**Kick-off: uncrewed crop-spraying multirotor**

Our customers farm slopes and wet ground where a tractor ruts the soil or cannot go at all. They need an uncrewed electric multirotor that takes off beside the field, empties its tank in one flight and is charged on the spot. We sell through a dealer who sets up each aircraft for one farm, so he must be able to change spray tips and radio with hand tools, leaving the airframe alone.

We plan 12 a year, at a works cost below 80,000 euros each.

**Targets**
- Carry 100 litres of spray; dry mass 300 kg, batteries included.
- Hover full on 85 kW, for 0.16 hours, and empty the tank in that time.
- Run on 400 V, to suit the farms' DC chargers; charge without lifting anything out.
- Spray a strip at least 4.5 m wide.
- Ready to fly, fit a 6 × 4 m pad, rotor discs included.
- Stand no higher than 1.7 m, so that one person can fill it from the ground.
- With whatever unbolts taken off, ride on a trailer bed 2.2 m wide.
- Bear a load factor of 2 in flight and a full landing at 1.5 m/s.
- After any single failure in drive or supply, keep enough lift for a controlled landing.
- On the ground, any stop cuts all drives. In the air, one broken wire must not.
- Live with crop chemicals, dust, rain and strong sun.

**What we can do**
We are a small metal-fabrication and plastics-forming shop. We do not laminate carbon, and at this volume no injection mould will pay for itself. Buy in what others already make well.

Show me the layout first, with the lift, landing and failure cases worked out. If a target cannot be met, say so and tell me what it would take.

# The design

**Lift on a six by four metre pad**

I start with weight, because everything hangs on it. The brief allows 300 kg dry. My parts add up to about 341 kg, so I size for 441 kg with a full tank, or 4,330 N.

Four large single rotors would be the most efficient layout on this pad, but when one stops, its corner falls. Eight single rotors of 1.6 m in two rows need 4 × 1.6 = 6.4 m, which is too wide. Staggered, they fit only with tips almost touching and discs over the cabin. I therefore stack eight rotors in four coaxial pairs. The discs cover 5.44 × 3.6 m.

Stacking costs power. Taking each pair as one disc of 2.01 m², the ideal hover power is 4 × 1,082^1.5 / √(2 × 1.2 × 2.01) = 65 kW. I estimate 46.5 N m on each upper rotor and 35.5 N m on the lower one in its wake, at 2,260 rpm. That makes 4 × 82 × 237 = 77.7 kW at the shafts, or about 86 kW from the batteries at 90% efficiency.

The motor is a bought 400 V outrunner, 60 N m continuous and 85 N m peak, with the rotor bolted straight to its bell. A reducer would add eight gearboxes for torque I already have. At 3,000 rpm the lift is (3,000/2,260)² = 1.76 times the weight, and the upper rotor needs about 81 N m. That is close to the peak, so full speed is for seconds only. The motor's two 6205 bearings carry the thrust, 1,080 N at a load factor of 2.

One common battery bus would be simpler, but one short would stop everything. I use four 5 kWh packs, each feeding two rotors of opposite spin on opposite corners. Each has its own plus and minus bar: a minus bar shared by two packs would stop four rotors if it came loose. With a pack gone, six rotors still lift at least 1.76 × 6/8 = 1.32 times the weight, and the aircraft stays level. Holding height then takes up to about 62 N m, just above the continuous rating: enough to land, not to finish the field.

**Arms that come off**

Bought carbon tube would be lighter, but every post and socket would need a bonded fitting that we have no practice in making. Cost and our own trade point to 6061 tube, sawn, coped and TIG welded. The motor seats are machined after welding, so distortion does not tilt the rotors.

Each arm is 135 mm in diameter with a 3 mm wall. At a load factor of 2 it carries 2 × 1,080 N at 1,305 mm from its socket, so the stress there is 2,160 × 1,305 / 40,200 = 70 MPa. The 25 mm cable holes sit at a lower moment, but I expect some 135 MPa at their edges. Twist settles diameter and wall. I estimate 57 Hz for arm and motors. A 110 mm tube of the same wall would drop to about 42 Hz, and the rotors hover at 37.7 turns a second and reach 50 at full speed. A 2.5 mm wall would give 57 × √(2.5/3) = 52 Hz, only 2 Hz above full speed and close enough to break an arm. A wall thicker than 3 mm would bring the twist too near the beat of the two blades passing the arm, 2 × 37.7 × √(341/441) = 66 Hz when hovering empty.

The arm plugs 240 mm into a V-shaped spar tube of 150 × 4 mm. Two bonded sleeves centre it, two split collars grip it and a cross-bolt stops it turning. The spars are clamped between two 2.5 mm plates, 180 mm apart, with a welded ladder of box section between them. Horns on the ladder reach the outer clamps, so lift and landing loads do not depend on thin plate alone.

Each controller sits under a finned box on a saddle bonded to the arm. In hover it sheds 240 W at 7.5 W/K, a rise of 32 K. Supply and signal cables run inside the arm; the lower motor's leads run in a bent duct beneath it.

**A hundred litres in the middle**

A tank under the belly would keep the cabin low. But 390 mm of tank and 90 mm of sump below the floor plate, at 707 mm, leave only 227 mm for cock, pumps and crop. I put the tank on the deck instead, centred between the rotors, with two packs on each side and the pumps below. It is rotomoulded HDPE, 880 × 330 × 390 mm. Two waists act as baffles and also locate it on four stops. The filler comes out through the roof, its cap at 1.53 m.

Twelve separate hoses to twelve tips would be a tangle, so the boom itself carries the liquid. It is 20 mm stainless tube in five lengths, joined by compression unions. Twelve clamp-on nozzles at 431 mm spray 12 × 0.431 = 5.2 m. At one litre a minute each they empty the tank in 8.3 minutes. Each side has its own pump, strainer, meter and valve, and both feed the one boom.

**Touching down**

Two bent box-tube skids are welded to two cross beams and stand on four hollow rubber pads. A full landing at 1.5 m/s brings ½ × 441 × 1.5² = 496 J. The pads, at 130 N/mm over 35 mm, take 4 × ½ × 130 × 35² = 319 J. The legs and beams must flex for the remaining 177 J. With beams 60 mm deep I estimate 5 kN a foot. Acting 251 mm outside the mounting stud, that would give 92 MPa in the plain beam and up to 148 MPa across the stud hole, less whatever its welded sleeve restores. Welded 6061 yields at about 115 MPa, so the beams are 80 mm deep. Being stiffer, they push the force up: at 5 kN they bend 2.1 mm at the foot instead of 4.3, so the whole gear gives about 15 mm instead of 17, and the force becomes √(2 × 177,000 / 4 × 5,000 / 15) = 5,430 N a foot, or 5 g. Across the hole that makes 5,430 × 251 / 14,100 = 97 MPa; the beams yield at 115 × 14,100 / 251 = 6,460 N a foot.

**Skins, hatches and wiring for twelve a year**

Shells are vacuum-formed ABS on simple moulds; canopy and doors are formed acrylic. Hinges, cleats and brackets are printed in PA12, since no injection mould pays here. Friction washers hold the hatches open: about 6.8 N m against a door's 3.7, and 13.6 against the canopy's 8.3. Quarter-turn latches pull them onto hollow seals.

The packs are charged in place through the doors. Each contactor has two feeds. The stop loop runs through key, button and radio; a second channel, closed only in flight, runs through a separate receiver.

We build from the inside out: floor plate, ladder, pumps, spars and deck; then arms, tank, pan, gear and boom; then electrics, packs and shells. Rotors go on last, after the spin check. Canopy and pump cover open the parts that need regular care. Lifting out a pack, at 27 kg, takes two people and means removing the cabin shell.

**What holds and what does not**

- **Payload:** met, 100 litres, but only just: the tank holds about 102 to its top, so the last litres need care. Moulded 1% small each way it would hold 99, so the first tank must be measured and the mould enlarged if need be.
- **Dry mass:** missed, about 341 kg against 300. Aluminium arms, frame and gear are the price of making it here; carbon parts would be the way down. Will you pay for them, or accept about 342 kg and 86 kW in hover once the computer and its board are doubled?
- **Hover:** missed, about 86 kW by estimate against 85, unless mass comes off; to be tested. For 0.16 hours it uses 13.8 of 20 kWh.
- **400 V and charging in place:** in place, met: each pack has its inlet behind a door. The packs run at 356 to 454 V; whether the farms' chargers reach that and fit the inlets is open until you name their type.
- **Strip:** met, 5.2 m.
- **Emptying time:** to be tested. Spraying takes 8.3 of the 9.6 minutes, which leaves 1.3 for take-off, turns and landing. The two pumps give 12 l/min at 3 bar and the twelve tips take all of it, so worn tips will lower the pressure.
- **Pad and height:** met, 5.44 × 3.6 m and 1.54 m with hatches shut.
- **Trailer:** met, 1.93 m with arms and outer boom off and the feed hoses tied in. The supply leads run unbroken into the arms, so their controller boxes must be opened first.
- **Load factor of 2:** the arm tube holds, at 70 MPa against a yield of about 240; its cable holes, the welds and the sockets are to be tested.
- **Landing at 1.5 m/s:** to be tested. On paper the beams reach 97 of 115 MPa, with their welded sleeves as the weak spot. The pads alone cover 1.2 m/s. All this counts on the rotors carrying the weight: without them, 4,330 N over 50 mm adds 216 J and the beams yield, so the computer must hold the lift until the gear has settled.
- **Single failure:** on paper, a motor, controller or pack may fail; to be tested in flight. Missed for two shared parts: the hub board that feeds every contactor, and the flight computer. Either could bring it down, so they must be doubled: a second board and computer that take over in flight, yet on the ground let any stop cut all drives. How they take over has still to be worked out.
- **Stops:** to be tested, on the ground and in the air.
- **Weather and chemicals:** to be tested. The canopy may only just touch its seal along the flanks and front, and so may the doors at their lower front corners; where they leak, a taller seal must go in. Solvents in some sprays crack ABS and acrylic, so please name yours before we test.
- **Dealer's changes:** met. Tips unscrew, and the radio is taped to a lid under the canopy.
- **Cost:** not costed. Sawn tube, laser-cut plate, printed brackets and simple forming moulds serve it, but the parts must be priced against your 80,000 euros before release.

Two more doubts remain. The arm's twist, 57 Hz by estimate, has only 7 Hz to the rotors' full speed below it and 9 Hz to the beat of the blades above it; if the estimate is far out, an arm could break. Each start and stop also takes the beat through it, at 1,710 rpm, which the controllers must pass quickly. And the 18 mm hoses bend to a tight 45 mm radius; if their maker asks for more, those corners need elbows.

The second computer and hub board are not in the model that follows, and all five points hold up its release:
1. Drop-test the landing gear.
2. Measure the arms' twist.
3. Give computer and hub board their doubles.
4. Hear your choice on mass and power.
5. Close the other points left open above.

design.py (build123d, millimetres) builds the pieces and their assembly, and ends with product, the parts list, where each made piece names the folder of its shop programs. Its other words: bodies: what moves as one, the first standing still; joins: how the copies of a body hold; joints: a tree, each at 0 in the pose drawn; stops: copies that meet at the end of a range; order: each copy with the way it comes from, and how far; show: about six seconds of the product at work; carries: the load of its use; yearly: how many are made in a year; spec: the ratings, loads, sizes and flows of such a product; drives: what moves each axis; tools: tool points with their payload; balances: it walks, flies, swims or balances; harnesses: wires and cables with their ends, holds and runs, cut to length. Part 1 of 5:

FILE: design.py
"""Crop-spraying eVTOL with eight rotors in four coaxial pairs. The nose points to -y; right is +x."""
import functools
import math

from build123d import *


# ---- Rotor axes: x, y, sweep of the arm, height of the post's middle above the arm
ARM_Z = 800
FRONT_AXIS = (1700, -1000, -15, 25)
REAR_AXIS = (1920, 1000, 20, -25)
BLADE_ANGLES = (177, 45, 170, 110, 42, 136, 66, 82)  # rotors 1 to 8, from +x
SPINS = (-1, 1, 1, -1, -1, 1, 1, -1)  # 1 is anticlockwise from above

ARM_D, ARM_WALL, ARM_FREE, SOCKET_DEPTH = 135, 3, 1305, 240  # lengths from the rotor axis
POST_WALL, POST_L, COPE_EAR = 3, 260, 20
FLANGE_D, FLANGE_T, FLANGE_PILOT, LEAD_NOTCH = 190, 8, (128, 1.5), 36
SLEEVE_D, SLEEVE_BORE, SLEEVE_L, SLEEVE_NOSE = 142.8, 135.4, 50, (2.5, 10)  # bored 0.4 over each lot of drawn tube
KEY_PIN, KEY_AT = (4, 6), 16  # ISO 2338; it enters the socket's slit
CRUSH_D, CRUSH_CHAMFER, CROSS_BOLT_IN = 16, 1.5, 110
ARM_HOLE, LEAD_HOLES, FEED_HOLES = 25, (190, 425), (750, 790)  # the feeds leave above and below
LEAD_TIES = (210, 438)
DUCTS, DUCT_W, DUCT_H, DUCT_T, DUCT_FLANGE, DUCT_SEAT = {"Lead duct": (190, 460), "Feed duct": (745, 1280)}, 32, 24, 1, 12, 21  # ends; the seat is an angle on the tube
BOX_AT, BOX_Z = 580, 70
# Fins and arm together shed 7.5 W/K in the rotor wash, so a controller's 240 W in hover warm its case by 32 K.
BOX_L, BOX_W, BOX_H, BOX_ROOF, BOX_CHANNEL = 160, 85, 50, 20, 65
BOX_SCREWS, CONTROLLER_SCREWS, BOX_SADDLE_T, SADDLE_RIVETS = (136, 75), (110, 50), 12, (-50, 50)
FIN_PITCH, FIN_GAP, FIN_DEPTH, FIN_GAPS = 10, 8, 16, 6
CONTROLLER, GLAND_L, GLAND_PITCH = (144, 64, 27), 10, 14

# ---- Motor and rotor
MOTOR_D, MOTOR_H, BELL_TOP = 205, 112, 100
MOTOR_PCD, MOTOR_BOLTS, MOTOR_BOLT_STEP, MOTOR_SPIGOT = 170, 6, 45, 60  # no bolt stands over the arm, where the leads leave
SHAFT_D, BEARING_D, BEARING_W, BEARING_Z = 25, 52, 15, (8, 69)  # 6205
HUB_D, HUB_T, HUB_PCD, HUB_SCREWS, HUB_PLATE_T = 100, 25, 75, 6, 5
# Blade sections: radius, chord, twist, thickness, height of the mid chord
BLADE = [(25, 76, 0, 21, 0), (75, 84, 10, 20, -1), (125, 118, 22, 17, -9), (190, 150, 24, 15, -15), (300, 138, 17, 12.5, -7),
         (450, 108, 12, 9.5, 4), (600, 80, 9.5, 7, 12), (720, 56, 8, 4.5, 19), (775, 38, 7.5, 3, 23), (800, 18, 7, 1.5, 25)]

# ---- Centre frame
SPAR_D, SPAR_WALL, SPAR_HOLE, SLIT_W, SLIT_L = 150, 4, 40, 5, 85
SOCKET_BORE, SOCKET_RUN_OUT, SOCKET_MOUTH = 143, 2, 2
FRONT_CLAMPS, REAR_INNER_CLAMP = (90, 290), 110  # along the spars
FRONT_CABLE_AT, REAR_CABLE_AT = 160, 230
FRAME_H, PLATE_T = 180, 2.5
CLAMP_W, CLAMP_T, CLAMP_BOLT, CLAMP_GAP = 210, 20, 90, 2  # bolts and studs get 25 N m, or 12 kN: 150 MPa in the spar's wall
COLLAR_D, COLLAR_T, COLLAR_LUG, PINCH_DROP, COLLARS_IN = 166, 20, 30, 94, (10, 34)
RAIL_X, RAIL_W, RAIL_WALL, RAIL_ENDS, BEAM_Y = 400, 40, 2, (-280, 220), (-250, 190)
HORN_TOES, HORN_GAP, EAR_PLAY = {"Front horn": 20, "Rear horn": 15}, 1.5, 0.1  # the horns carry each rail on to the outer clamps
BOX_RIVETS = {"Side rail": (-200, -100, 0, 100, 200), "Cross beam": (-183, -60, 60, 183), "Front horn": (50, 130, 210), "Rear horn": ()}
RIVET_HOLE, RIVET_NUT_HOLE, SHELL_HOLE, CROSS_HOLE, CLINCH_HOLE = 4.9, 7, 6, 10.5, {4: 5.4, 5: 6.4, 6: 8.7}
CLEARANCE = {3: 3.4, 4: 4.5, 5: 5.5, 6: 6.6, 8: 9, 10: 11}  # ISO 273 medium
DECK_LINE = [(0, -835), (200, -835, 15), (276, -742, 8), (337, -512, 8), (430, -505, 10), (490, -340, 20), (490, 400, 20), (375, 560, 40), (370, 700, 20), (290, 790, 20), (0, 790)]
DECK_WINDOWS = [(0, 0, 300, 220), (295, -30, 110, 370), (0, -355, 260, 140), (0, 330, 130, 190)]  # x, y, width, length
FLOOR_LINE = [(0, -750), (274, -750, 8), (338, -512), (425, -280, 20), (425, 330, 20), (325, 550, 10), (0, 550)]
FLOOR_WINDOWS = [(185, -590, 96, 190), (160, -370, 270, 160), (0, -30, 350, 360), (225, 320, 110, 170), (0, 320, 100, 170)]
DECK_GROMMETS, EARTH_STUDS = [(225, -385), (205, 745)], [(290, -325), (115, 755)]
GROMMET_BORE = {25: 19, 40: 32}
POWER_TRUNK_X, SIGNAL_TRUNK_X, TRUNK_TIES, TIE_SLOT = 438, 470, (-320, -184, -48, 88, 224, 360), (3, 7, 16)
TAB_T, TAB_W, TAB_FOOT, TAB_RIVETS, PAD_T = 4, 46, 105, (71, 93), 5
PAN_SCREWS = [(75, -725), (350, -200), (350, 260), (170, 455)]
CLEAT_Y, CLEAT_W, CLEAT_H = {"Nose cleat": -1160, "Tail cleat": 970}, 30, 55  # they hang the pan's ends on the lower shell
PAN_NOTCH, WINDOW_CORNER = (425, -660, 55), 12
PUMP_BAY, PUMP_BAY_Y, COVER_LAP, COVER_SCREW_OUT, COVER_SCREW_Y, DRAIN_HOLE = (460, 360), -30, 30, 16, 130, 14

# ---- Landing gear
LEG_W, LEG_T, LEG_WALL, LEG_CORNER = 100, 40, 3, 6
LEG_TOP, SPLAY = (414, 694), 12
RAKE, RAKE_FROM, HOOP_BEND = 20, 130, 160
GEAR_BEAM_H, GEAR_BEAM_WALL, GEAR_BEAM_Z, GEAR_SLEEVE_D = 80, 5, 644, 20
GUSSET, GUSSET_T = 60, 4
WEAR_PAD, WEAR_WALL, WEAR_PAD_AT, WEAR_PAD_L, WEAR_SCREWS = (70, 55), 10, 370, 200, 120
RACK_W, RACK_ENDS, RACK_T, RACK_RIVETS = 500, (412, 640), 2, (-180, -60, 60, 180)
UPRIGHT_D, UPRIGHT_Y, UPRIGHT_PITCH, UPRIGHT_COUNT = 20, 430, 115, 5

# ---- Spray system
TANK_W, TANK_L, TANK_H, TANK_WALL, TANK_EDGE = 330, 880, 390, 4, 20  # 100 litres
WAIST_Y, WAIST_DEPTH, SUMP = 150, 62, (170, 100, 90)  # the waists are the baffles
FILLER_Y, FILLER_D, FILLER_BORE, FILLER_L, ROOF_HOLE = 360, 90, 80, 222, 114  # the neck ends outside, behind the crown
ROOF_Z, ROOF_SLOPE, COLLAR_STRETCH = 1470, 20, 2  # at the filler
SENSOR_Y, SENSOR_HOLE, SENSOR_BOSS, SENSOR_HEAD = -362, 22, 16, (32, 24)
OUTLET_BORE, OUTLET_PLUG = 18, (26, 20)
COCK_PLUG, COCK_PORT, COCK_STEM, COCK_HANDLE, SPOUT_Y, COCK_DROP = (36, 30), 12, 12, 56, 56, 108
COCK = {"spray": 0, "shut": 45, "drain": 90}
FORK_WIRE, FORK_DROP = 2.5, 10
TANK_PAD_T, TANK_PAD_AFT, TAIL_PAD_Y = 15, 12, 360  # the pads lie over the cross beams and the rear clamps
TANK_STOP_D, TANK_STOP_H, TANK_STOP_FLOOR, TANK_PLAY = 40, 60, 6, 3
STRAP_Y, STRAP_W, STRAP_T, STRAP_SCREW_X = 285, 30, 1.5, 184
STRAP_PLATE, LINER_T = (28, 5), 10  # 15 mm sponge, squeezed by a third, takes up the tank's tolerance
PUMP_X, PORT_H, PUMP_OUTLET, PUMP_FEET = 260, 43, 70, [(x, y) for x in (-47, 47) for y in (45, 125)]
VALVE_AT, VALVE_SCREWS, HOSE_X = (90, 585), [(-13, -14), (13, 14)], 268
HOSE_D, HOSE_BORE, SUCTION_D, SUCTION_BORE = 18, 13, 26, 19
BOOM_D, BOOM_WALL, BOOM_Z = 20, 0.8, 303
BOOM_JOINTS, COUPLER_D, COUPLER_L, COUPLER_WEB = (945, 2145, 2405), 28, 44, 2
NOZZLE_PITCH, NOZZLE_COUNT, NOZZLE_HOLE, FEED_X, STAY_X = 431, 12, 7, 1290, 1645
HOSE_CLIPS, HOSE_RUN = (575, 870), (-33, 14)
STAY_D, STAY_EYE, STAY_CLAMP_T, STAY_EAR, ROD_END_W, ROD_END_OUT = 10, 24, 15, 14, 9, 22
LUG_W, LUG_L, LUG_THREAD = 20, 150, 13  # it keeps the stay 100 mm ahead of the rotor's tip
BRACKET_W, BRACKET_SCREWS = 44, 70

# ---- Batteries and electrics
PACK_W, PACK_L, PACK_H, PACK_X, PACK_Y = 180, 330, 245, 295, (-58, 280)  # charged in place through the doors; two people lift one out once the cabin is off
HOOD, HOOD_Y, INLET_Y = (80, 110, 36), -20, -53
PACK_SCREWS, PACK_FLANGE = (144, 296), 14
TRAY_T, TRAY_H, TRAY_L, TRAY_PLAY, TRAY_RIVETS, TRAY_FLARE = 2, 36, 318, 0.5, (162, 236), (14, 30)  # flare: length, angle
BULKHEAD_T, BULKHEAD_ENDS, BULKHEAD_H, BULKHEAD_TIES = 2, (-330, 445), 300, (-310, 40, 162, 435)
POWER_BOX, POWER_BOX_AT, POWER_WALL, POWER_LID_T, BAR_Z, BAR_T = (276, 160, 52), (145, 570), 3, 5, 30, 3
INSULATOR, WIRE_HOLE, WIRE_SEAL, WIRE_D = (14, 20), 12, (22, 3), {"1 mm2": 2.5, "8 mm2": 6, "25 mm2": 8.8}
FUSE_X, FUSE_Y, FUSE_SPAN = (-108, -80, -52, -24, 4), 9, 62
MINUS_X, INPUT_X, INPUT_Y = (38, 56, 74, 92, 110), ((-94, -10), (56, 92)), -50
POWER_LID_SCREWS, POWER_FEET = (262, 146, 21), (256, 60)  # a third pair of lid screws stands between the plus and the minus wires
GASKET_T, GASKET_GAP = 3, 2  # foam, squeezed by a third
CONVERTER, CONVERTER_AT, CONVERTER_SCREWS = (70, 136, 30), (195, -585), (50, 150)
AVIONICS, AVIONICS_Y, AVIONICS_WALL, AVIONICS_LID_T = (286, 332, 46), -628, 3, 3
AVIONICS_LID_SCREWS, AVIONICS_FEET, DAMPER, DAMPER_STUD = (272, 318), (168, 264), 15, 10
BOARD_W, BOARD_T, STANDOFF = 204, 1.6, 25
HUB_BOARD, SPRAY_BOARD = (204, -25), (70, 115)  # length, y in the box
BOARD_SCREW_X, BOARD_SCREW_IN, SOCKET_PITCH = 80, 6, {"Hub board": 15.5, "Spray board": 16}
COMPUTER, COMPUTER_AT = (72, 50, 22), (0, -136)
RADIO, RADIO_AT, BACKUP, BACKUP_AT = (60, 90, 22), (45, -80), (50, 110, 40), (-45, -80)
RECEIVER, RECEIVER_AT = (40, 60, 22), (55, 0)
MASTS, MAST_D, MAST_H = [(70, -815), (0, 765)], 16, 130

# ---- Under the nose
ANTENNAS, ANTENNA_D, ANTENNA_L = [(-120, -725), (15, -725)], 19, 98
RADAR, RADAR_AT, RADAR_SCREWS, RADAR_ROOF = (78, 58, 32), (0, -1060, 714), 56, 4

# ---- Fittings and standard parts
LEAD_IN, BOND, PAINT = 0.5, 0.1, 0.04
PITCH = {3: 0.5, 4: 0.7, 5: 0.8, 6: 1, 8: 1.25, 10: 1.5}
TAP_DRILL, TAP_DEPTH = {3: 2.5, 4: 3.3, 6: 5, 8: 6.8}, 2.75  # depth in diameters
CAP_HEAD, BUTTON_HEAD = {3: 5.5, 4: 7, 6: 10, 8: 13, 10: 16}, {4: 7.6, 5: 9.5, 6: 10.5, 8: 14}  # ISO 4762, ISO 7380
FLATS, LOCK_NUT = {4: 7, 6: 10, 8: 13, 10: 16}, {4: (3.2, 5), 6: (5.2, 7), 8: (6.8, 9.2), 10: (8.4, 11.4)}  # ISO 10511
LARGE_WASHER = {5: (15, 5.3, 1.2), 6: (18, 6.4, 1.6), 8: (24, 8.4, 2)}  # ISO 7093
RIVET_NUT_HEAD = 1
CLINCH_BODY = {4: (7.9, 2), 5: (8.7, 2), 6: (11, 4)}
PIPE_D, PIPE_PITCH, PIPE_L, BARB_L = 20.955, 1.814, 12, 25  # G1/2, ISO 228
PUMP_INLET, STRAINER_L, METER_L, VALVE_W, SUCTION_FROM = 62, 50, 55, 40, 25
NOZZLE_DROP, FEED_RISE, HOSE_HOLE = 38, 22, 24
FUSE_BLADE, BAR_EDGE, MINUS_EDGE, SADDLE_T, FOOT_T = 1.5, 10, 7, 2, 7  # 4 mm stay free between the minus bars
BOX_CORNER, BOARD_CORNER, SOCKET_WINDOW = 4, 4, (-132, 136)
ENTRY_T, ENTRY_HOLES = 8, {"converter": 6.4, "pack": 6.1, "section": 10.4, "": 5.3}  # by the last word of a socket's name
LEAD_EXIT = (-92, 0, -9)
SIGNAL_TIES, POWER_TIE, CROSS_TIES = [(385, -450), (345, 610)], (308, 610), (686, 700, 714, 728)
SOCKET_ROWS = {  # along each board's right and left edge, from the nose aft
    "Hub board": (("front GNSS", "radar", "right converter", "radio", "stop receiver", "right lamp", "rear right upper", "rear right lower", "stop button",
                   "front right upper", "front right lower", "front right pack", "rear right pack"),
                  ("backup battery", None, "left converter", "left lamp", "rear GNSS", "rear left upper", "rear left lower", "key switch",
                   "front left upper", "front left lower", "front left pack", "rear left pack", "spray link")),
    "Spray board": (("right spray section", "level sensor"), ("hub link", "left spray section")),
}
COMPUTER_SOCKET_X = 64
PIN_PITCH, PEG_D, PEG_IN, PEG_STEP = 3, 3, 4.6, 2.15  # Molex Micro-Fit 43045

# Styling net: y, then control points (half width, z) of skirt, sill, hip, flank, waist, shoulder
SKIN_ROWS = [
    (-1330, (70, 420), (62, 450), (54, 470), (45, 485), (35, 495), (24, 502), (12, 507), (0, 510)),
    (-1255, (110, 480), (100, 560), (88, 620), (74, 660), (58, 690), (42, 712), (22, 726), (0, 730)),
    (-1170, (170, 520), (160, 640), (142, 720), (120, 765), (96, 795), (72, 818), (38, 834), (0, 840)),
    (-1020, (290, 540), (275, 680), (245, 770), (212, 820), (184, 860), (152, 905), (84, 934), (0, 942)),
    (-860, (375, 550), (360, 700), (322, 785), (272, 850), (250, 915), (222, 990), (124, 1036), (0, 1046)),
    (-700, (450, 560), (436, 720), (402, 820), (326, 895), (300, 1000), (272, 1120), (152, 1202), (0, 1220)),
    (-520, (520, 560), (512, 750), (496, 925), (392, 1010), (328, 1120), (300, 1262), (168, 1366), (0, 1388)),
    (-320, (570, 560), (564, 760), (556, 950), (456, 1085), (366, 1210), (326, 1366), (180, 1484), (0, 1508)),
    (-90, (584, 560), (578, 760), (572, 950), (470, 1100), (384, 1238), (336, 1402), (186, 1526), (0, 1548)),
    (150, (584, 560), (578, 760), (572, 960), (476, 1110), (390, 1244), (336, 1400), (186, 1518), (0, 1540)),
    (390, (578, 560), (572, 760), (564, 955), (470, 1100), (384, 1220), (322, 1355), (178, 1458), (0, 1478)),
    (610, (530, 560), (522, 750), (508, 920), (430, 1040), (352, 1140), (286, 1250), (156, 1332), (0, 1348)),
    (800, (430, 550), (420, 720), (400, 850), (346, 940), (286, 1015), (224, 1090), (122, 1146), (0, 1158)),
    (940, (300, 520), (288, 650), (268, 745), (234, 810), (194, 860), (146, 904), (78, 936), (0, 944)),
    (1030, (180, 470), (170, 530), (156, 575), (136, 610), (112, 636), (82, 658), (44, 672), (0, 676)),
    (1100, (100, 360), (92, 385), (82, 405), (70, 420), (56, 432), (40, 441), (20, 447), (0, 450)),
]
BELLY_Z = 688
# Net of the belly: y, then control points (half width, z) from beyond the rim to the keel.
BELLY_ROWS = [
    (-1400, (520, 890), (430, 878), (340, 866), (250, 852), (160, 840), (80, 828), (0, 822)),
    (-1270, (560, 862), (465, 850), (370, 838), (275, 822), (180, 806), (90, 794), (0, 788)),
    (-1140, (620, 836), (520, 822), (420, 804), (320, 786), (220, 770), (110, 754), (0, 746)),
    (-1000, (680, 800), (580, 786), (480, 770), (380, 752), (280, 742), (140, 716), (0, 710)),
    (-880, (720, 770), (620, 748), (520, 726), (430, 706), (330, 696), (160, BELLY_Z), (0, BELLY_Z)),
    *[(y, (720, 775), (630, 742), (545, 704), (450, BELLY_Z), (340, BELLY_Z), (170, BELLY_Z), (0, BELLY_Z)) for y in (-760, -600, -380, -120, 140, 380, 580, 740)],
    (880, (720, 790), (630, 760), (545, 730), (450, 716), (340, 710), (170, 702), (0, 700)),
    (1030, (720, 810), (630, 786), (545, 760), (450, 746), (340, 738), (170, 728), (0, 726)),
    (1180, (720, 850), (630, 826), (545, 800), (450, 786), (340, 778), (170, 768), (0, 766)),
]
UPPER_WALL, LOWER_WALL, PAN_WALL, PANE_WALL = 5, 4, 3, 3
LAP_GAP = 1.2  # the rivet nuts' flanges lie between the shells
LOWER_OUT = -UPPER_WALL - LAP_GAP
LOWER_IN = LOWER_OUT - LOWER_WALL
CHINE_Z, LOWER_TOP = 715, 1035
SEAM_Y, SEAM_Z, SEAM_TILT = -1180, 818, 5
# Trim lines seen from the side: (y, z, corner radius); the pan's is a right half in plan: (x, y)
SEAM_ARCH = [(-1215, 804), (-655, 942, 900), (-365, 1010, 30), (-280, 870), (-280, 770), (-1215, 770)]
LAP_LINE = [(-1210, 836), (-655, 977, 900), (-450, 1026, 200), (-335, 1026, 40), (-262, 931, 40), (640, 1010, 200), (760, 1060), (-1210, 1060)]
FRONT_ARCH = [(-1270, 786), (-1060, 753, 900), (-795, 730), (-775, 897, 45), (-558, 893, 85), (-552, 690), (-1270, 690)]
REAR_ARCH = [(405, 690), (405, 890, 88), (590, 890, 88), (590, 690)]
DOOR_LINE = [(-225, 951, 70), (-350, 1135, 120), (-252, 1280, 90), (20, 1357, 1000), (338, 1291, 100), (455, 1130, 120), (425, 1009, 60)]
PAN_LINE = [(0, -1192), (60, -1177), (144, -1110), (244, -987), (328, -848), (414, -693), (490, -515), (541, -318), (560, -90), (561, 150), (548, 388), (495, 604), (393, 790), (294, 893), (170, 967), (0, 995)]
CANOPY_AT, CANOPY_SLOPE = (0, -640, 1240), 40
CANOPY_LINE = [(0, -346, 250), (212, -392, 110), (300, -125, 500), (328, 150, 260), (275, 315, 95), (0, 343, 900)]  # right half
CANOPY_SEAL, DOOR_SEAL = 4, 14  # gaps under the shut panes
CANOPY_BULB, DOOR_BULB, SEAL_W, SEAL_IN = 10, 22, 15, 5  # free heights of the thin-walled hollow seals, which press with 0.03 N/mm
DOOR_FLAT, CANOPY_FLAT = 372, -116  # each pane has a narrow flat on its rim, on which it stands to be trimmed
PANE_LAP = 22  # by which a pane overlaps its opening
LAP_SCREWS = [(-1010, 870), (-760, 933), (-470, 1002), (-200, 920), (150, 951), (500, 981), (790, 1007)]  # (y, z)
TAB_SPOTS = {"Nose tab": (-850, 835), "Front tab": (-250, 850), "Rear tab": (300, 850), "Tail tab": (715, 850)}  # (y, z)
LAMP_SPOT, LAMP_HOLE = (-572, 1022), 19
SWITCH_SPOT, SWITCH_HOLE = (925, 860), 22.3  # IEC 60947-5-1 panel hole
DOOR_LATCH_SPOT, LATCH_HOLE = (100, 1040), 19
CANOPY_LATCH_SPOT = (-815, 1038)
CANOPY_PIVOT, DOOR_PIVOT = (0, -305, 1432), (282, 50, 1361)
CANOPY_SWING, DOOR_SWING = 55, 75
CANOPY_ROOF, DOOR_ROOF = 69, 35  # direction from each pivot to the shell
CANOPY_NECK, DOOR_NECK, YOKE_REACH = 107, 117, 165  # gooseneck hinges: inner radius of the necks, outer radius of their bar
NECK_H, NECK_T, NECK_SPAN = 28, 25, 206
KNUCKLE_D, PIVOT_HOLE, HINGE_LUG_T, STOP_FACE, STOP_REACH = 48, 8.3, 12, 27, 34
# A disc spring gives 580 N, or 3.4 N m of friction at a knuckle. A door weighs 3.7 N m on two springs, the canopy 8.3 N m on four.
FRICTION_T, FRICTION_BORE, FRICTION_RECESS = 1.5, 8.5, 32
DISC_SPRING, TWIN_SPRING = (16, 8.2, 0.85), (16, 8.2, 1.55)  # DIN 2093, 0.7 thick: outside, bore, fitted height; cones drawn flat
CAM_REACH, CAM_T, DOOR_CAM, CANOPY_CAM = 48, 3, 25, 16.8  # latch tongues: length, thickness, depth below the pane's outside; they are bent to set the squeeze, on the doors 4 mm tighter
CAM_WING, KNOB = (18, 5), (8, 44, 20)  # the knobs are also the handles of the panes
HATCHES = ("Canopy", "Right door", "Left door")
NUT_SAG = 0.5  # a flat face on a hollow wall stands off by its sag


# ---- Modelling aids
UP = (Align.CENTER, Align.CENTER, Align.MIN)
DOWN = (Align.CENTER, Align.CENTER, Align.MAX)
SIDES = (1, -1)


def outline(points, plane=Plane.XY):
    """Sketch of a closed polygon of (u, v) or (u, v, corner radius)."""
    with BuildSketch(plane) as sketch:
        with BuildLine():
            Polyline(*[p[:2] for p in points], close=True)
        make_face()
        for u, v, radius in [p for p in points if len(p) == 3]:
            fillet(sketch.vertices().sort_by_distance((u, v, 0))[0], radius)
    return sketch.sketch


def both_halves(half):
    """A right half outline, completed by its mirror image."""
    return half + [(-p[0], *p[1:]) for p in reversed(half) if p[0]]


def inset(sketch, by):
    """The same outline, drawn in all round."""
    return Face(sketch.face().outer_wire().offset_2d(-by))


def turned(profile):
    """A body of revolution about z from (radius, z) points."""
    with BuildPart() as part:
        revolve(outline(profile, Plane.XZ), Axis.Z)
    return part.part


def ring(outer, bore, length, lead_in=0.0):
    with BuildPart() as part:
        Cylinder(outer / 2, length, align=UP)
        Cylinder(bore / 2, length, align=UP, mode=Mode.SUBTRACT)
        if lead_in:
            chamfer(part.edges().filter_by(GeomType.CIRCLE), lead_in)
    return part.part


def blend(points, t):
    """Point at t (0 to 1) of the smooth cubic curve that a row of control points spans."""
    s = t * (len(points) - 3)
    k = min(max(int(s), 0), len(points) - 4)
    f = s - k
    weights = ((1 - f) ** 3, 3 * f**3 - 6 * f * f + 4, -3 * f**3 + 3 * f * f + 3 * f + 1, f**3)
    return tuple(sum(w * p[i] for w, p in zip(weights, points[k:])) / 6 for i in range(3))


NETS = {name: [[(side * x, y, z) for x, z in both_halves(half)] for y, *half in rows] for name, rows, side in (("cabin", SKIN_ROWS, 1), ("belly", BELLY_ROWS, -1))}


@functools.cache
def stringer(net, v):
    return [blend(row, v) for row in NETS[net]]


@functools.cache
def surface(net, u, v):
    """Point and outward normal of a styling net; u runs from nose to tail, v across."""
    def at(a, b):
        return Vector(blend(stringer(net, b), a))
    step = 0.0001
    return at(u, v), (at(u, v + step) - at(u, v - step)).cross(at(u - step, v) - at(u + step, v)).normalized()


@functools.cache
def skin(out=0.0, net="cabin"):
    """The cabin or the belly as one lofted solid, grown by out."""
    stations, spans, run_out = (52, 48, 2) if net == "cabin" else (39, 30, 0)
    sections = []
    for i in range(stations + 1):
        points = [point + normal * out for point, normal in (surface(net, i / stations, j / spans) for j in range(-run_out, spans + run_out + 1))]
        if i in (0, stations):
            points = [Vector(p.X, points[len(points) // 2].Y, p.Z) for p in points]
        sections.append(Wire([Edge.make_spline(points, parameters=list(range(len(points)))), Edge.make_line(points[-1], points[0])]))
    return Solid.make_loft(sections)


def root(miss, low, high):
    for _ in range(30):
        middle = (low + high) / 2
        low, high = (middle, high) if miss(middle) < 0 else (low, middle)
    return middle


def keel(y):
    """Place on the outside of the belly's middle line; its z points inward."""
    point, normal = surface("belly", root(lambda t: surface("belly", t, 0.5)[0].Y - y, 0, 1), 0.5)
    return Plane(point, x_dir=(1, 0, 0), z_dir=-normal).location


@functools.cache
def spot(y, z, out=0.0, side=1):
    """Tangent plane of the cabin's flank at y and z, lifted by out; its x points down the slope."""
    u = root(lambda t: surface("cabin", t, 0.5)[0].Y - y, 0, 1)
    point, normal = surface("cabin", u, root(lambda t: surface("cabin", u, t)[0].Z - z, 0, 0.5))
    point, normal = (Vector(side * p.X, p.Y, p.Z) for p in (point, normal))
    return Plane(point + normal * out, x_dir=normal * normal.Z - Vector(0, 0, 1), z_dir=normal)


def folded(line, thickness, width, radii=None):
    """A bent strip along a centre line in XY, width along z."""
    points = [Vector(*p) for p in line]
    ways = [(b - a).normalized() for a, b in zip(points, points[1:])]
    flanks = []
    for side in SIDES:
        flank = []
        for k, point in enumerate(points):
            before, after = ways[max(k - 1, 0)], ways[min(k, len(ways) - 1)]
            corner = point + Vector(0, 0, side).cross(before + after) * (thickness / 2 / (1 + before.dot(after)))
            if 0 < k < len(ways):
                outside = side * before.cross(after).Z < 0
                flank.append((corner.X, corner.Y, (radii[k - 1] if radii else BEND_RADIUS * thickness) + thickness * outside))
            else:
                flank.append((corner.X, corner.Y))
        flanks.append(flank)
    with BuildPart() as strip:
        extrude(outline(flanks[0] + flanks[1][::-1]), width / 2, both=True)
    return strip.part


def pairs(spots):
    """Each (x, ...) on the right and on the left."""
    return [(side * x, *rest) for x, *rest in spots for side in (SIDES if x else (1,))]


def corners(size, at=(0, 0)):
    return [(at[0] + i * size[0] / 2, at[1] + j * size[1] / 2) for i in SIDES for j in SIDES]


def sin(angle):
    return math.sin(math.radians(angle))


def cos(angle):
    return math.cos(math.radians(angle))


def tan(angle):
    return math.tan(math.radians(angle))


def point(place, x=0, y=0, z=0):
    return (place * Pos(x, y, z)).position


def way(place, x=0, y=0, z=0):
    return (point(place, x, y, z) - place.position).normalized()


# ---- Layout worked out from the sizes
BEND_RADIUS = 1.5  # inside, in thicknesses
FLIP, HALF_TURN, ALONG_X, ALONG_Y = Rot(180, 0, 0), Rot(0, 0, 180), Rot(0, 90, 0), Rot(-90, 0, 0)
ARM_AXES = [(-1, FRONT_AXIS), (1, FRONT_AXIS), (1, REAR_AXIS), (-1, REAR_AXIS)]
HEADINGS = [axis[2] if side > 0 else 180 - axis[2] for side, axis in ARM_AXES]
ARMS = [Location((side * axis[0], axis[1], ARM_Z), heading) for (side, axis), heading in zip(ARM_AXES, HEADINGS)]  # x outward
SPARS = [Location((0, axis[1] - axis[0] * tan(axis[2]), ARM_Z), heading) * Rot(90 - 90 * side, 0, 0) for (side, axis), heading in zip(ARM_AXES, HEADINGS)]  # y aft
POSTS = [arm * Pos(0, 0, axis[3]) for arm, (_, axis) in zip(ARMS, ARM_AXES)]
FLANGES = [post * turn * Pos(0, 0, POST_L / 2) for post in POSTS for turn in (Pos(), FLIP)]
MOTORS = [flange * Pos(0, 0, FLANGE_T) for flange in FLANGES]
BELLS = [motor * Rot(0, 0, (BLADE_ANGLES[k] - HEADINGS[k // 2]) * SIDES[k % 2]) for k, motor in enumerate(MOTORS)]
BOXES = [arm * turn * Pos(-BOX_AT, 0, BOX_Z) for arm in ARMS for turn in (Pos(), FLIP)]
FRONT_SPAR_L, REAR_SPAR_L = (axis[0] / cos(axis[2]) - ARM_FREE for axis in (FRONT_AXIS, REAR_AXIS))
ARM_L = ARM_FREE + SOCKET_DEPTH
ARM_HOLES = [*[Pos(-x, 0, 0) for x in (*LEAD_HOLES, FEED_HOLES[0])], Pos(-FEED_HOLES[1], 0, 0) * FLIP]
MOTOR_HOLES = [Rot(0, 0, MOTOR_BOLT_STEP * (k - (MOTOR_BOLTS - 1) / 2)) * Pos(MOTOR_PCD / 2) for k in range(MOTOR_BOLTS)]
DUCT_FEET = [point(Rot(0, 0, -DUCT_SEAT), side * DUCT_FLANGE / 2, (ARM_D + DUCT_T) / 2) for side in SIDES]
DUCT_LINE = both_halves([*[(foot.X, foot.Y) for foot in DUCT_FEET], (DUCT_W / 2, ARM_D / 2 + DUCT_H)])
DECK_Z, FLOOR_Z = ARM_Z + FRAME_H / 2, ARM_Z - FRAME_H / 2 - PLATE_T  # undersides
DECK_TOP, FLOOR_TOP = DECK_Z + PLATE_T, FLOOR_Z + PLATE_T

# The aft bolt of each outer clamp also carries the landing gear.
GEAR_BOLT_X = point(SPARS[1], FRONT_CLAMPS[1], CLAMP_BOLT).X
REAR_CLAMPS = (REAR_INNER_CLAMP, (GEAR_BOLT_X + CLAMP_BOLT * sin(REAR_AXIS[2])) / cos(REAR_AXIS[2]))
CLAMPS = [spar * Pos(s, 0, 0) for spar, stations in zip(SPARS, (FRONT_CLAMPS, FRONT_CLAMPS, REAR_CLAMPS, REAR_CLAMPS)) for s in stations]
GEAR_BOLTS = [tuple(point(clamp, 0, CLAMP_BOLT))[:2] for clamp in CLAMPS[1::2]]
CLAMP_BOLTS = [tuple(point(clamp, 0, y))[:2] for clamps, y in ((CLAMPS, -CLAMP_BOLT), (CLAMPS[::2], CLAMP_BOLT)) for clamp in clamps]
RAIL_HALF = (RAIL_ENDS[1] - RAIL_ENDS[0]) / 2
RAILS = [Location((side * RAIL_X, sum(RAIL_ENDS) / 2, ARM_Z), 90) * turn for side, turn in zip(SIDES, (Pos(), FLIP))]  # y inboard
LADDER = {"Side rail": RAILS, "Cross beam": [Pos(0, y, ARM_Z) for y in BEAM_Y],
          **{name: [rail * Rot(0, end, 0) * Location((RAIL_HALF, 0, 0), toe) for rail in RAILS] for (name, toe), end in zip(HORN_TOES.items(), (180, 0))}}
HORN_BOLTS = {"Front horn": CLAMPS[3] * Pos(0, CLAMP_BOLT), "Rear horn": CLAMPS[5] * Pos(0, -CLAMP_BOLT)}
GEAR_Y = (GEAR_BOLTS[0][1], GEAR_BOLTS[2][1])
HOOP_HALF = (GEAR_Y[1] - GEAR_Y[0]) / 2
HOOP_DEPTH = (LEG_TOP[1] - WEAR_PAD[0] / 2) / cos(SPLAY) - LEG_T / 2 - (WEAR_PAD[1] - WEAR_PAD[0] / 2)
HOOP_HALF_LINE = [(HOOP_HALF, 0), (HOOP_HALF, -RAKE_FROM), (HOOP_HALF + (HOOP_DEPTH - RAKE_FROM) * tan(RAKE), -HOOP_DEPTH)]
HOOPS = [Location((side * LEG_TOP[0], sum(GEAR_Y) / 2, LEG_TOP[1]), (0, -side * SPLAY, 0)) for side in SIDES]
GEAR_BEAM_HALF = LEG_TOP[0] - LEG_W / 2 / cos(SPLAY) + (LEG_TOP[1] - GEAR_BEAM_Z) * tan(SPLAY)
RACK_TOP = GEAR_BEAM_Z - GEAR_BEAM_H / 2
HANGER_L = FLOOR_Z - RACK_TOP
UPRIGHTS = [((k - (UPRIGHT_COUNT - 1) / 2) * UPRIGHT_PITCH, UPRIGHT_Y) for k in range(UPRIGHT_COUNT)]

STAY_LUGS = [spar * Pos(REAR_SPAR_L - COLLARS_IN[0], -COLLAR_LUG / 2, -side * PINCH_DROP) * Rot(0, 0, -90) for side, spar in zip(SIDES, SPARS[2:])]
LUG_EYE = Pos(LUG_L, 0, 0) * Rot(0, 0, -REAR_AXIS[2]) * ALONG_X
LUG_HOLES = [(HALF_TURN * ALONG_X, 8, TAP_DEPTH * 8), (LUG_EYE, 6, LUG_THREAD)]
STAY_TOP = point(STAY_LUGS[0] * LUG_EYE, z=ROD_END_W / 2)
STAY_FOOT = Vector(STAY_X, STAY_TOP.Y, BOOM_Z + STAY_EYE)
STAY_SPAN = (STAY_TOP - STAY_FOOT).length
STAY_L = round(STAY_SPAN - 2 * ROD_END_OUT)
BOOM_Y = STAY_TOP.Y + (ROD_END_W + STAY_EAR) / 2
NOZZLE_X = [(k - (NOZZLE_COUNT - 1) / 2) * NOZZLE_PITCH for k in range(NOZZLE_COUNT)]
BOOM_SECTIONS = {"centre": (COUPLER_WEB / 2 - BOOM_JOINTS[0], BOOM_JOINTS[0] - COUPLER_WEB / 2),
                 "middle": (BOOM_JOINTS[0] + COUPLER_WEB / 2, BOOM_JOINTS[1] - COUPLER_WEB / 2), "tip": (BOOM_JOINTS[1] + COUPLER_WEB / 2, BOOM_JOINTS[2])}
BOOM_ON_LEG = (BOOM_Y - GEAR_Y[1]) * sin(RAKE) + ((LEG_TOP[1] - BOOM_Z) / cos(SPLAY) - RAKE_FROM) * cos(RAKE)
BOOM_SEAT = Pos(0, HOOP_HALF, -RAKE_FROM) * Rot(90 + RAKE, 0, 0) * Pos(0, -BOOM_ON_LEG, LEG_T / 2)  # on the rear leg's front face

TANK_Z = DECK_TOP + TANK_PAD_T
STRAP_LINE = both_halves([(STRAP_SCREW_X + STRAP_PLATE[0] / 2, STRAP_T / 2), ((TANK_W + STRAP_T) / 2 + 1, STRAP_T / 2), ((TANK_W + STRAP_T) / 2 + 1, TANK_PAD_T + TANK_H + LINER_T + STRAP_T / 2)])
STRAP_SCREWS = corners((2 * STRAP_SCREW_X, 2 * STRAP_Y))
TANK_STOPS = corners((TANK_W - 2 * WAIST_DEPTH + TANK_STOP_D + 2 * TANK_PLAY, 2 * WAIST_Y))
STRAP_RADII = (2, TANK_EDGE, TANK_EDGE, 2)
PUMPS = [turn * Pos(PUMP_X, 0, FLOOR_TOP + DAMPER) for turn in (Pos(), HALF_TURN)]
PORT_Z = FLOOR_TOP + DAMPER + PORT_H
VALVES = [Pos(side * VALVE_AT[0], VALVE_AT[1], GEAR_BEAM_Z) * turn for side, turn in zip(SIDES, (Pos(), HALF_TURN))]
PACKS = [Location((side * PACK_X, y, DECK_TOP), 90 - 90 * side) for side in SIDES for y in PACK_Y]  # x outboard
TRAY_HALF = PACK_W / 2 + TRAY_PLAY + TRAY_T
TRAY_WALLS = both_halves([(TRAY_HALF - TRAY_T / 2, TRAY_H), (TRAY_HALF - TRAY_T / 2, TRAY_T / 2)])
TRAY_LINE = [(TRAY_WALLS[0][0] + TRAY_FLARE[0] * sin(TRAY_FLARE[1]), TRAY_H + TRAY_FLARE[0] * cos(TRAY_FLARE[1])), *TRAY_WALLS]
TRAY_RELIEF = (CLAMP_BOLTS[5][0] - PACK_X, CLAMP_BOLTS[5][1] - PACK_Y[1])  # clears a clamp bolt's head
POWER_BOXES = [Pos(x, y, DECK_TOP) for x, y in pairs([POWER_BOX_AT])]
OUTPUT_Y = FUSE_Y + FUSE_SPAN / 2
FUSE_GROUPS, MINUS_GROUPS = ((row[:3], row[3:]) for row in (FUSE_X, MINUS_X))  # of the front and of the rear pack
PLUS_HOLES = [(x, INPUT_Y) for x in INPUT_X[0]] + [(x, FUSE_Y - FUSE_SPAN / 2) for x in FUSE_X]
MINUS_HOLES = [(x, INPUT_Y) for x in INPUT_X[1]] + [(x, OUTPUT_Y) for x in MINUS_X]
FUSE_OUTPUTS = [(x, OUTPUT_Y) for x in FUSE_X]
BAR_TOP = BAR_Z + BAR_T
WIRE_Z = BAR_TOP + 4
TERMINALS = [(x, y, z - INSULATOR[1]) for spots, z in ((PLUS_HOLES + MINUS_HOLES, BAR_Z), (FUSE_OUTPUTS, BAR_TOP)) for x, y in spots]
OUTLET_WIRES = ("8 mm2", "8 mm2", "1 mm2", "8 mm2", "8 mm2")
POWER_LID_HOLES = corners(POWER_LID_SCREWS) + [(POWER_LID_SCREWS[2], side * POWER_LID_SCREWS[1] / 2) for side in SIDES]
AVIONICS_BOX = Pos(0, AVIONICS_Y, DECK_TOP + DAMPER)
BOARD_Z = AVIONICS_WALL + STANDOFF
ENTRY_Z = BOARD_Z + BOARD_T + 4
ENTRY_H = AVIONICS[2] - ENTRY_Z
BOARD_SCREWS = [at for length, y in (HUB_BOARD, SPRAY_BOARD) for at in corners((2 * BOARD_SCREW_X, length - 2 * BOARD_SCREW_IN), (0, y))]
SOCKETS = {name: (board, f"J{edge * len(row) + k + 1}", SIDES[edge], (k - (len(row) - 1) / 2) * SOCKET_PITCH[board])  # board, reference, side, y
           for board, rows in SOCKET_ROWS.items() for edge, row in enumerate(rows) for k, name in enumerate(row) if name}
RIVETED = [(f"{name}-{k + 1}", tuple(point(place, s))[:2]) for name, places in LADDER.items() for k, place in enumerate(places) for s in BOX_RIVETS[name]]
LADDER_RIVETS = [at for _, at in RIVETED]
TRAY_RIVET_SPOTS, PACK_SCREW_SPOTS = ([tuple(point(pack, *at))[:2] for pack in PACKS for at in corners(size)] for size in (TRAY_RIVETS, PACK_SCREWS))
UNIT_SCREWS = [at for size, unit in ((POWER_FEET, POWER_BOX_AT), (CONVERTER_SCREWS, CONVERTER_AT)) for centre in pairs([unit]) for at in corners(size, centre)]
PUMP_MOUNTS = [tuple(point(pump, x, y))[:2] for pump in PUMPS for x, y in PUMP_FEET]
PAN_GROMMETS = pairs([(40, 690)])
CLEAT_SEATS = [keel(y) for y in CLEAT_Y.values()]
PAN_WINDOWS = pairs([(381, y, 200, 56) for y in GEAR_Y]) + [(*RADAR_AT[:2], RADAR[0] + 4, RADAR[1] + 4), (0, PUMP_BAY_Y, *PUMP_BAY)]
COVER_SCREWS = [(x, PUMP_BAY_Y + end * y) for x, y in pairs([(PUMP_BAY[0] / 2 + COVER_SCREW_OUT, COVER_SCREW_Y), (0, PUMP_BAY[1] / 2 + COVER_SCREW_OUT)]) for end in SIDES]
DRAINS = [at for at in PUMP_MOUNTS if abs(at[0]) > PUMP_X]  # a socket reaches the pumps' outer nuts through them
CROSS_BOLTS = [arm * Pos(-ARM_FREE - CROSS_BOLT_IN, 0, 0) for arm in ARMS]
BOLT_WAYS = [tuple(place.position)[:2] for place in CROSS_BOLTS[:2]]  # the front cross bolts drop out through the pan
PAN_HOLES = [(x, y, d) for spots, d in ((pairs(PAN_SCREWS), SHELL_HOLE), (UPRIGHTS, 24), (ANTENNAS, 24), (pairs([(PUMP_X + PUMP_OUTLET, 2)]), 30), (PAN_GROMMETS, ARM_HOLE),
                                        (COVER_SCREWS, RIVET_NUT_HOLE), (DRAINS, DRAIN_HOLE), (BOLT_WAYS, 24)) for x, y in spots]


def tab_layout(name, side=1):
    """A shell tab's place (origin at its bend, x outward, y up), its centre line and its screw's place on it."""
    seat = spot(*TAB_SPOTS[name], LOWER_IN - PAD_T - TAB_T / 2, side)
    drop = (DECK_Z - TAB_T / 2 - seat.origin.Z) / -seat.x_dir.Z
    outward = Vector(seat.z_dir.X, seat.z_dir.Y).normalized()
    place = Plane(seat.origin - seat.x_dir * drop, x_dir=outward, z_dir=outward.cross(Vector(0, 0, 1))).location
    return place, [(-TAB_FOOT, 0), (0, 0), ((drop + 13) * seat.z_dir.Z, (drop + 13) * seat.x_dir.Z)], place.inverse() * seat.location


def box_cuts(name):
    """Where the saw cuts a member of the ladder (x, mitre at each end), and its holes (x, y, d)."""
    holes = [(s, 0, RIVET_HOLE) for s in BOX_RIVETS[name]]
    if name == "Cross beam":
        return (RAIL_W / 2 - RAIL_X, 0), (RAIL_X - RAIL_W / 2, 0), holes
    if name == "Side rail":
        return (-RAIL_HALF, HORN_TOES["Front horn"] / 2), (RAIL_HALF, -HORN_TOES["Rear horn"] / 2), holes
    bolt = (LADDER[name][0].inverse() * HORN_BOLTS[name]).position
    skew = HORN_TOES[name] - abs((FRONT_AXIS if name == "Front horn" else REAR_AXIS)[2])
    mouth = bolt.X + (CLAMP_BOLT - SPAR_D / 2 - HORN_GAP) / cos(skew) - bolt.Y * tan(skew)
    return (0, HORN_TOES[name] / 2), (mouth, skew), [*holes, (bolt.X, bolt.Y, CLEARANCE[10])]


TAB_RIVET_SPOTS = [tuple(point(tab_layout(name, side)[0], -s))[:2] for name in TAB_SPOTS for side in SIDES for s in TAB_RIVETS]

# Turned pieces. Rings: outside, bore, length. Pillars: outside, length, thread.
CRUSH_HOLE, GEAR_SLEEVE_HOLE = CRUSH_D + 0.2, GEAR_SLEEVE_D + 0.2
BOOM_BORE, BOOM_SEAT_D = BOOM_D - 2 * BOOM_WALL, BOOM_D + 0.3
COLLAR_BORE, STAY_CLAMP_BORE = SPAR_D + 0.1, BOOM_D + 0.1
PAN_SPACER = (16, SHELL_HOLE, FLOOR_Z - BELLY_Z - PAN_WALL)
CRUSH_SLEEVE = (CRUSH_D, CLEARANCE[10], 142)
GEAR_SLEEVE = (GEAR_SLEEVE_D, CLEARANCE[10], HANGER_L)
UPRIGHT, MAST, STAY = (UPRIGHT_D, HANGER_L, 6), (MAST_D, MAST_H, 6), (STAY_D, STAY_L, 6)
SUCTION_TO = PUMP_X - PUMP_INLET - STRAINER_L - 1
METER_TAIL = VALVE_AT[0] + VALVE_W / 2 + METER_L + 1

WEAR_SEATS = [Pos(0, side * WEAR_PAD_AT, -HOOP_DEPTH - LEG_T / 2) for side in SIDES]
WEAR_NUTS = [seat * FLIP * Pos(0, side * WEAR_SCREWS / 2, 0) for seat in WEAR_SEATS for side in SIDES]
BOOM_NUTS = [BOOM_SEAT * Pos(0, side * BRACKET_SCREWS / 2, 0) for side in SIDES]


HANDS = ("right", "left")
ARM_NAMES = ("front left", "front right", "rear right", "rear left")
DECKS = ("upper", "lower")
CAN_A, CAN_B, CAN_C = ([f"CAN_{bus}_H", f"CAN_{bus}_L"] for bus in "ABC")
PINS = {  # the net on each pin of a board's socket, from pin 1
    **{f"{arm} {deck}": [f"PWM_{2 * k + m + 1}", "GND", *(CAN_A, CAN_B)[m]] for k, arm in enumerate(ARM_NAMES) for m, deck in enumerate(DECKS)},
    **{f"{arm} pack": [f"+24V_BMS{k + 1}", "GND", *CAN_C, f"COIL_{k + 1}", "GND"] for k, arm in enumerate(ARM_NAMES)},
    **{f"{end} GNSS": [f"+5V_GNSS{k + 1}", "GND", *CAN_C] for k, end in enumerate(("front", "rear"))},
    **{f"{hand} converter": ["GND", "GND", f"+24V_{mark}", f"+24V_{mark}"] for hand, mark in zip(HANDS, "RL")},
    **{f"{hand} lamp": ["+24V_LAMP", "LAMP"] for hand in HANDS},
    **{f"{hand} spray section": ["+24V", "+24V", "+5V", "GND", f"PUMP_{mark}", f"VALVE_{mark}", f"FLOW_{mark}", None] for hand, mark in zip(HANDS, "RL")},
    "level sensor": ["+5V", "GND", "LEVEL", None],
    "radar": ["+24V_RADAR", "GND", *CAN_C],
    "radio": ["+24V_RADIO", "GND", *CAN_C, "STOP_B", "RUN_1"],
    "stop receiver": ["+24V_STOP", "GND", "HOLD_B", "RUN_2"],
    "key switch": ["KEY", "KEYED"],
    "stop button": ["STOP_A", "STOP_B"],
    "backup battery": ["GND", "BACKUP", "CHARGE", None],
    "spray link": ["GND", "GND", CAN_C[0], "+24V_SPRAY", "+24V_SPRAY", CAN_C[1]],
    "hub link": ["GND", "GND", CAN_C[0], "+24V", "+24V", CAN_C[1]],
    "computer A": ["+5V_A", "GND", "PWM_1", "PWM_3", "PWM_5", "PWM_7", *CAN_B, *CAN_C, "ARMED", "FLASH"],
    "computer B": ["+5V_B", "GND", "PWM_2", "PWM_4", "PWM_6", "PWM_8", *CAN_A, "HOLD", "HELD", "RESERVE", "GND"],
}

COMPUTER_PLUGS = {"computer A": ("J27", -1), "computer B": ("J28", 1)}  # reference, side


# ---- Centre frame
def spar(length, sweep, cable_at):
    """Half of a V-shaped carry-through tube; its bored and slit mouth takes an arm."""
    with BuildPart() as tube:
        with BuildSketch(Plane.YZ.offset(length)):
            Circle(SPAR_D / 2)
            Circle(SPAR_D / 2 - SPAR_WALL, mode=Mode.SUBTRACT)
        extrude(amount=-length - SPAR_D)
        with Locations(Plane.YZ.offset(length)):
            CounterSinkHole(SOCKET_BORE / 2, SOCKET_BORE / 2 + SOCKET_MOUTH, SOCKET_DEPTH + SOCKET_RUN_OUT, 90)
        split(bisect_by=Plane((0, 0, 0), z_dir=(cos(sweep), -sin(sweep), 0)))
        with BuildSketch(Plane.XZ):
            with Locations((cable_at, 0)):
                Circle(SPAR_HOLE / 2)
            with Locations((length, 0)):
                SlotOverall(2 * SLIT_L, SLIT_W)
        extrude(amount=-SPAR_D, mode=Mode.SUBTRACT)
        with Locations((length - CROSS_BOLT_IN, 0, 0)):
            Hole(CROSS_HOLE / 2)
    return tube.part


def make_front_spar():
    return spar(FRONT_SPAR_L, FRONT_AXIS[2], FRONT_CABLE_AT)


def make_rear_spar():
    return spar(REAR_SPAR_L, REAR_AXIS[2], REAR_CABLE_AT)


def clamp_profile(bore=SPAR_D, step=0.0):
    """With a step, one ear is low enough to enter a horn."""
    ear, low, high = CLAMP_W / 2, CLAMP_GAP / 2, FRAME_H / 2
    shoulder = [(SPAR_D / 2, high - step), (SPAR_D / 2 - step, high)] if step else []
    with BuildSketch() as profile:
        add(outline([(-ear, low, 3), (ear, low, 3), (ear, high - step, 3), *shoulder, (-ear, high, 3)]))
        Circle(bore / 2, mode=Mode.SUBTRACT)
        with Locations(*pairs([(66, 68)])):
            Circle(22 / 2, mode=Mode.SUBTRACT)
    return profile.sketch


def make_clamp_half(step=0.0):
    with BuildPart() as half:
        extrude(clamp_profile(step=step), CLAMP_T)
        with Locations(*[Pos(side * CLAMP_BOLT, 0, CLAMP_T / 2) * ALONG_Y for side in SIDES]):
            Hole(CLEARANCE[10] / 2)
    return half.part


def make_horn_clamp():
    return make_clamp_half(RAIL_WALL + EAR_PLAY)


def split_ring_profile(outer, bore, lug_width, lug_reach, slit):
    with BuildSketch() as profile:
        Circle(outer / 2)
        RectangleRounded(lug_width, lug_reach, 2, align=(Align.CENTER, Align.MIN))
        Circle(bore / 2, mode=Mode.SUBTRACT)
        Rectangle(slit, lug_reach + 1, align=(Align.CENTER, Align.MIN), mode=Mode.SUBTRACT)
    return profile.sketch


def collar_profile(bore=COLLAR_BORE):
    return split_ring_profile(COLLAR_D, bore, COLLAR_LUG, PINCH_DROP + 12, 4)


def make_collar():
    with BuildPart() as collar:
        extrude(collar_profile(), COLLAR_T)
        with Locations(Pos(0, PINCH_DROP, COLLAR_T / 2) * ALONG_X):
            Hole(CLEARANCE[8] / 2)
    return collar.part


def frame_plate(line, windows, holes, tie_bridges=()):
    with BuildPart() as plate:
        extrude(outline([p for p in both_halves(line) if p[0]]), PLATE_T, dir=(0, 0, 1))
        with BuildSketch():
            for x, y, width, length in pairs(windows):
                with Locations((x, y)):
                    RectangleRounded(width, length, 30)
            for spots, d in [(CLAMP_BOLTS + GEAR_BOLTS, CLEARANCE[10]), (LADDER_RIVETS, RIVET_HOLE), *holes]:
                with Locations(*spots):
                    Circle(d / 2)
            for at in tie_bridges:
                with Locations(at), GridLocations(TIE_SLOT[2], 0, 2, 1):
                    SlotOverall(TIE_SLOT[1], TIE_SLOT[0], rotation=90)
        extrude(amount=PLATE_T, mode=Mode.SUBTRACT)
    return plate.part


def make_deck():
    holes = [(TRAY_RIVET_SPOTS + TAB_RIVET_SPOTS, RIVET_HOLE), (UNIT_SCREWS, CLINCH_HOLE[4]), (STRAP_SCREWS + TANK_STOPS + PACK_SCREW_SPOTS, CLINCH_HOLE[6]), (pairs(EARTH_STUDS), CLINCH_HOLE[5]),
             (corners(AVIONICS_FEET, (0, AVIONICS_Y)), CLEARANCE[4]), (MASTS, CLEARANCE[6]), (pairs(DECK_GROMMETS), SPAR_HOLE)]
    bridges = pairs([(x, y) for x in (POWER_TRUNK_X, SIGNAL_TRUNK_X) for y in TRUNK_TIES] + SIGNAL_TIES + [POWER_TIE]) + [Location((0, y), 90) for y in CROSS_TIES]
    return frame_plate(DECK_LINE, DECK_WINDOWS, holes, bridges)


def make_floor_plate():
    holes = [(pairs(PAN_SCREWS), CLINCH_HOLE[5]), (UPRIGHTS, CLEARANCE[6]), (PUMP_MOUNTS, CLEARANCE[4]), (ANTENNAS, 12.5), (pairs([(PUMP_X + PUMP_OUTLET, 0)]), 28)]
    return frame_plate(FLOOR_LINE, FLOOR_WINDOWS, holes)


def ladder_box(name):
    (start, first), (end, last), holes = box_cuts(name)
    plan = [(x + y * tan(mitre), y) for x, mitre, side in ((start, first, 1), (end, last, -1)) for y in (side * RAIL_W / 2, -side * RAIL_W / 2)]
    with BuildPart() as box:
        extrude(outline(plan), FRAME_H / 2, both=True)
        Box(4 * RAIL_X, RAIL_W - 2 * RAIL_WALL, FRAME_H - 2 * RAIL_WALL, mode=Mode.SUBTRACT)
        for x, y, d in holes:
            with Locations((x, y)):
                Hole(d / 2)
    return box.part


def make_side_rail():
    return ladder_box("Side rail")


def make_front_horn():
    return ladder_box("Front horn")


def make_rear_horn():
    return ladder_box("Rear horn")


def make_cross_beam():
    return ladder_box("Cross beam")


def shell_tab(name):
    _, line, screw = tab_layout(name)
    with BuildPart() as tab:
        add(folded(line, TAB_T, TAB_W))
        with Locations(*[Pos(-s, 0, 0) * ALONG_Y for s in TAB_RIVETS]):
            Hole(RIVET_HOLE / 2)
        with Locations(screw):
            Cylinder(CLINCH_HOLE[5] / 2, 2 * TAB_T, mode=Mode.SUBTRACT)
    return tab.part


def make_nose_tab():
    return shell_tab("Nose tab")


def make_front_tab():
    return shell_tab("Front tab")


def make_rear_tab():
    return shell_tab("Rear tab")


def make_tail_tab():
    return shell_tab("Tail tab")


def make_pan_spacer():
    return ring(*PAN_SPACER, LEAD_IN)


# ---- Arms and posts
def make_arm():
    """One tube from the socket to the post, to which it is coped and welded."""
    with BuildPart() as arm:
        with BuildSketch(Plane.YZ.offset(-COPE_EAR)):
            Circle(ARM_D / 2)
            Circle(ARM_D / 2 - ARM_WALL, mode=Mode.SUBTRACT)
        extrude(amount=COPE_EAR - ARM_L)
        Hole(ARM_D / 2)
        with Locations((-ARM_FREE - CROSS_BOLT_IN, 0, 0)):
            Hole(CRUSH_HOLE / 2)
        with Locations(*[(x - BOX_AT, 0, 0) for x in SADDLE_RIVETS]):
            Hole(RIVET_HOLE / 2)
        with Locations(*ARM_HOLES):
            Cylinder(ARM_HOLE / 2, ARM_D, align=UP, mode=Mode.SUBTRACT)
    return arm.part


def make_arm_sleeve():
    """Its nose leads into the socket. The hole takes the adhesive and then, in the outer sleeve, the key pin."""
    r, bore, (drop, nose) = SLEEVE_D / 2, SLEEVE_BORE / 2, SLEEVE_NOSE
    with BuildPart() as sleeve:
        add(turned([(bore + LEAD_IN, 0), (r - drop, 0), (r, nose), (r, SLEEVE_L - LEAD_IN), (r - LEAD_IN, SLEEVE_L), (bore + LEAD_IN, SLEEVE_L), (bore, SLEEVE_L - LEAD_IN), (bore, LEAD_IN)]))
        with Locations(Pos(0, r, KEY_AT) * ALONG_Y):
            Hole(KEY_PIN[0] / 2, KEY_PIN[1])
    return sleeve.part


def duct(name):
    """A hat section under the arm that covers the lower drive's wires."""
    start, end = DUCTS[name]
    return folded(DUCT_LINE, DUCT_T, end - start)


def make_lead_duct():
    return duct("Lead duct")


def make_feed_duct():
    return duct("Feed duct")


def make_crush_sleeve():
    with BuildPart() as sleeve:
        add(ring(*CRUSH_SLEEVE))
        chamfer(sleeve.edges().filter_by(GeomType.CIRCLE).group_by(SortBy.RADIUS)[-1], CRUSH_CHAMFER)
    return sleeve.part


def pillar(d, length, thread):
    """A rod tapped at both ends."""
    with BuildPart() as rod:
        Cylinder(d / 2, length, align=UP)
        chamfer(rod.edges().filter_by(GeomType.CIRCLE), LEAD_IN)
        with Locations(Pos(0, 0, length), FLIP):
            Hole(thread / 2, TAP_DEPTH * thread)
            Hole(TAP_DRILL[thread] / 2, TAP_DEPTH * thread + 3 * PITCH[thread])
    return rod.part


def make_post():
    return ring(ARM_D, ARM_D - 2 * POST_WALL, POST_L)


def flange_profile():
    with BuildSketch() as profile:
        Circle(FLANGE_D / 2)
        Circle(MOTOR_SPIGOT / 2, mode=Mode.SUBTRACT)
        with Locations(*MOTOR_HOLES):
            Circle(CLEARANCE[8] / 2, mode=Mode.SUBTRACT)
        with Locations((-FLANGE_D / 2, 0)):
            RectangleRounded(42, LEAD_NOTCH, 6, mode=Mode.SUBTRACT)
    return profile.sketch


def make_motor_flange():
    """Its pilot centres it in the post; the motor's seat is machined after welding."""
    with BuildPart() as flange:
        extrude(flange_profile(), FLANGE_T)
        with Locations(FLIP):
            add(ring(FLANGE_PILOT[0], MOTOR_SPIGOT, FLANGE_PILOT[1]))
    return flange.part


def make_hub_plate():
    with BuildPart() as plate:
        Cylinder(HUB_D / 2, HUB_PLATE_T, align=UP)
        Hole(40 / 2)
        with PolarLocations(HUB_PCD / 2, HUB_SCREWS):
            Hole(CLEARANCE[8] / 2)
    return plate.part


def make_box_saddle():
    """Bonded and riveted to the arm, it leads the box's heat into the tube."""
    with BuildPart() as saddle:
        with BuildSketch():
            RectangleRounded(BOX_L, BOX_W, BOX_CORNER)
        extrude(amount=-BOX_SADDLE_T)
        with Locations(Pos(0, 0, -BOX_Z) * ALONG_X):
            Hole(ARM_D / 2 + BOND)
        with Locations(*corners(BOX_SCREWS)):
            Hole(4 / 2)
        with Locations(*[(x, 0) for x in SADDLE_RIVETS]):
            Hole(RIVET_HOLE / 2)
    return saddle.part


def make_arm_box():
    """Finned cover and heat sink of a motor controller."""
    with BuildPart() as box:
        with BuildSketch():
            RectangleRounded(BOX_L, BOX_W, BOX_CORNER)
        extrude(amount=BOX_H)
        Box(BOX_L, BOX_CHANNEL, BOX_H - BOX_ROOF, align=UP, mode=Mode.SUBTRACT)
        with Locations((0, 0, BOX_H)), GridLocations(0, FIN_PITCH, 1, FIN_GAPS):
            Box(BOX_L, FIN_GAP, FIN_DEPTH, align=DOWN, mode=Mode.SUBTRACT)
        with Locations(*corners(BOX_SCREWS), *corners(CONTROLLER_SCREWS)):
            Hole(CLEARANCE[4] / 2)
    return box.part
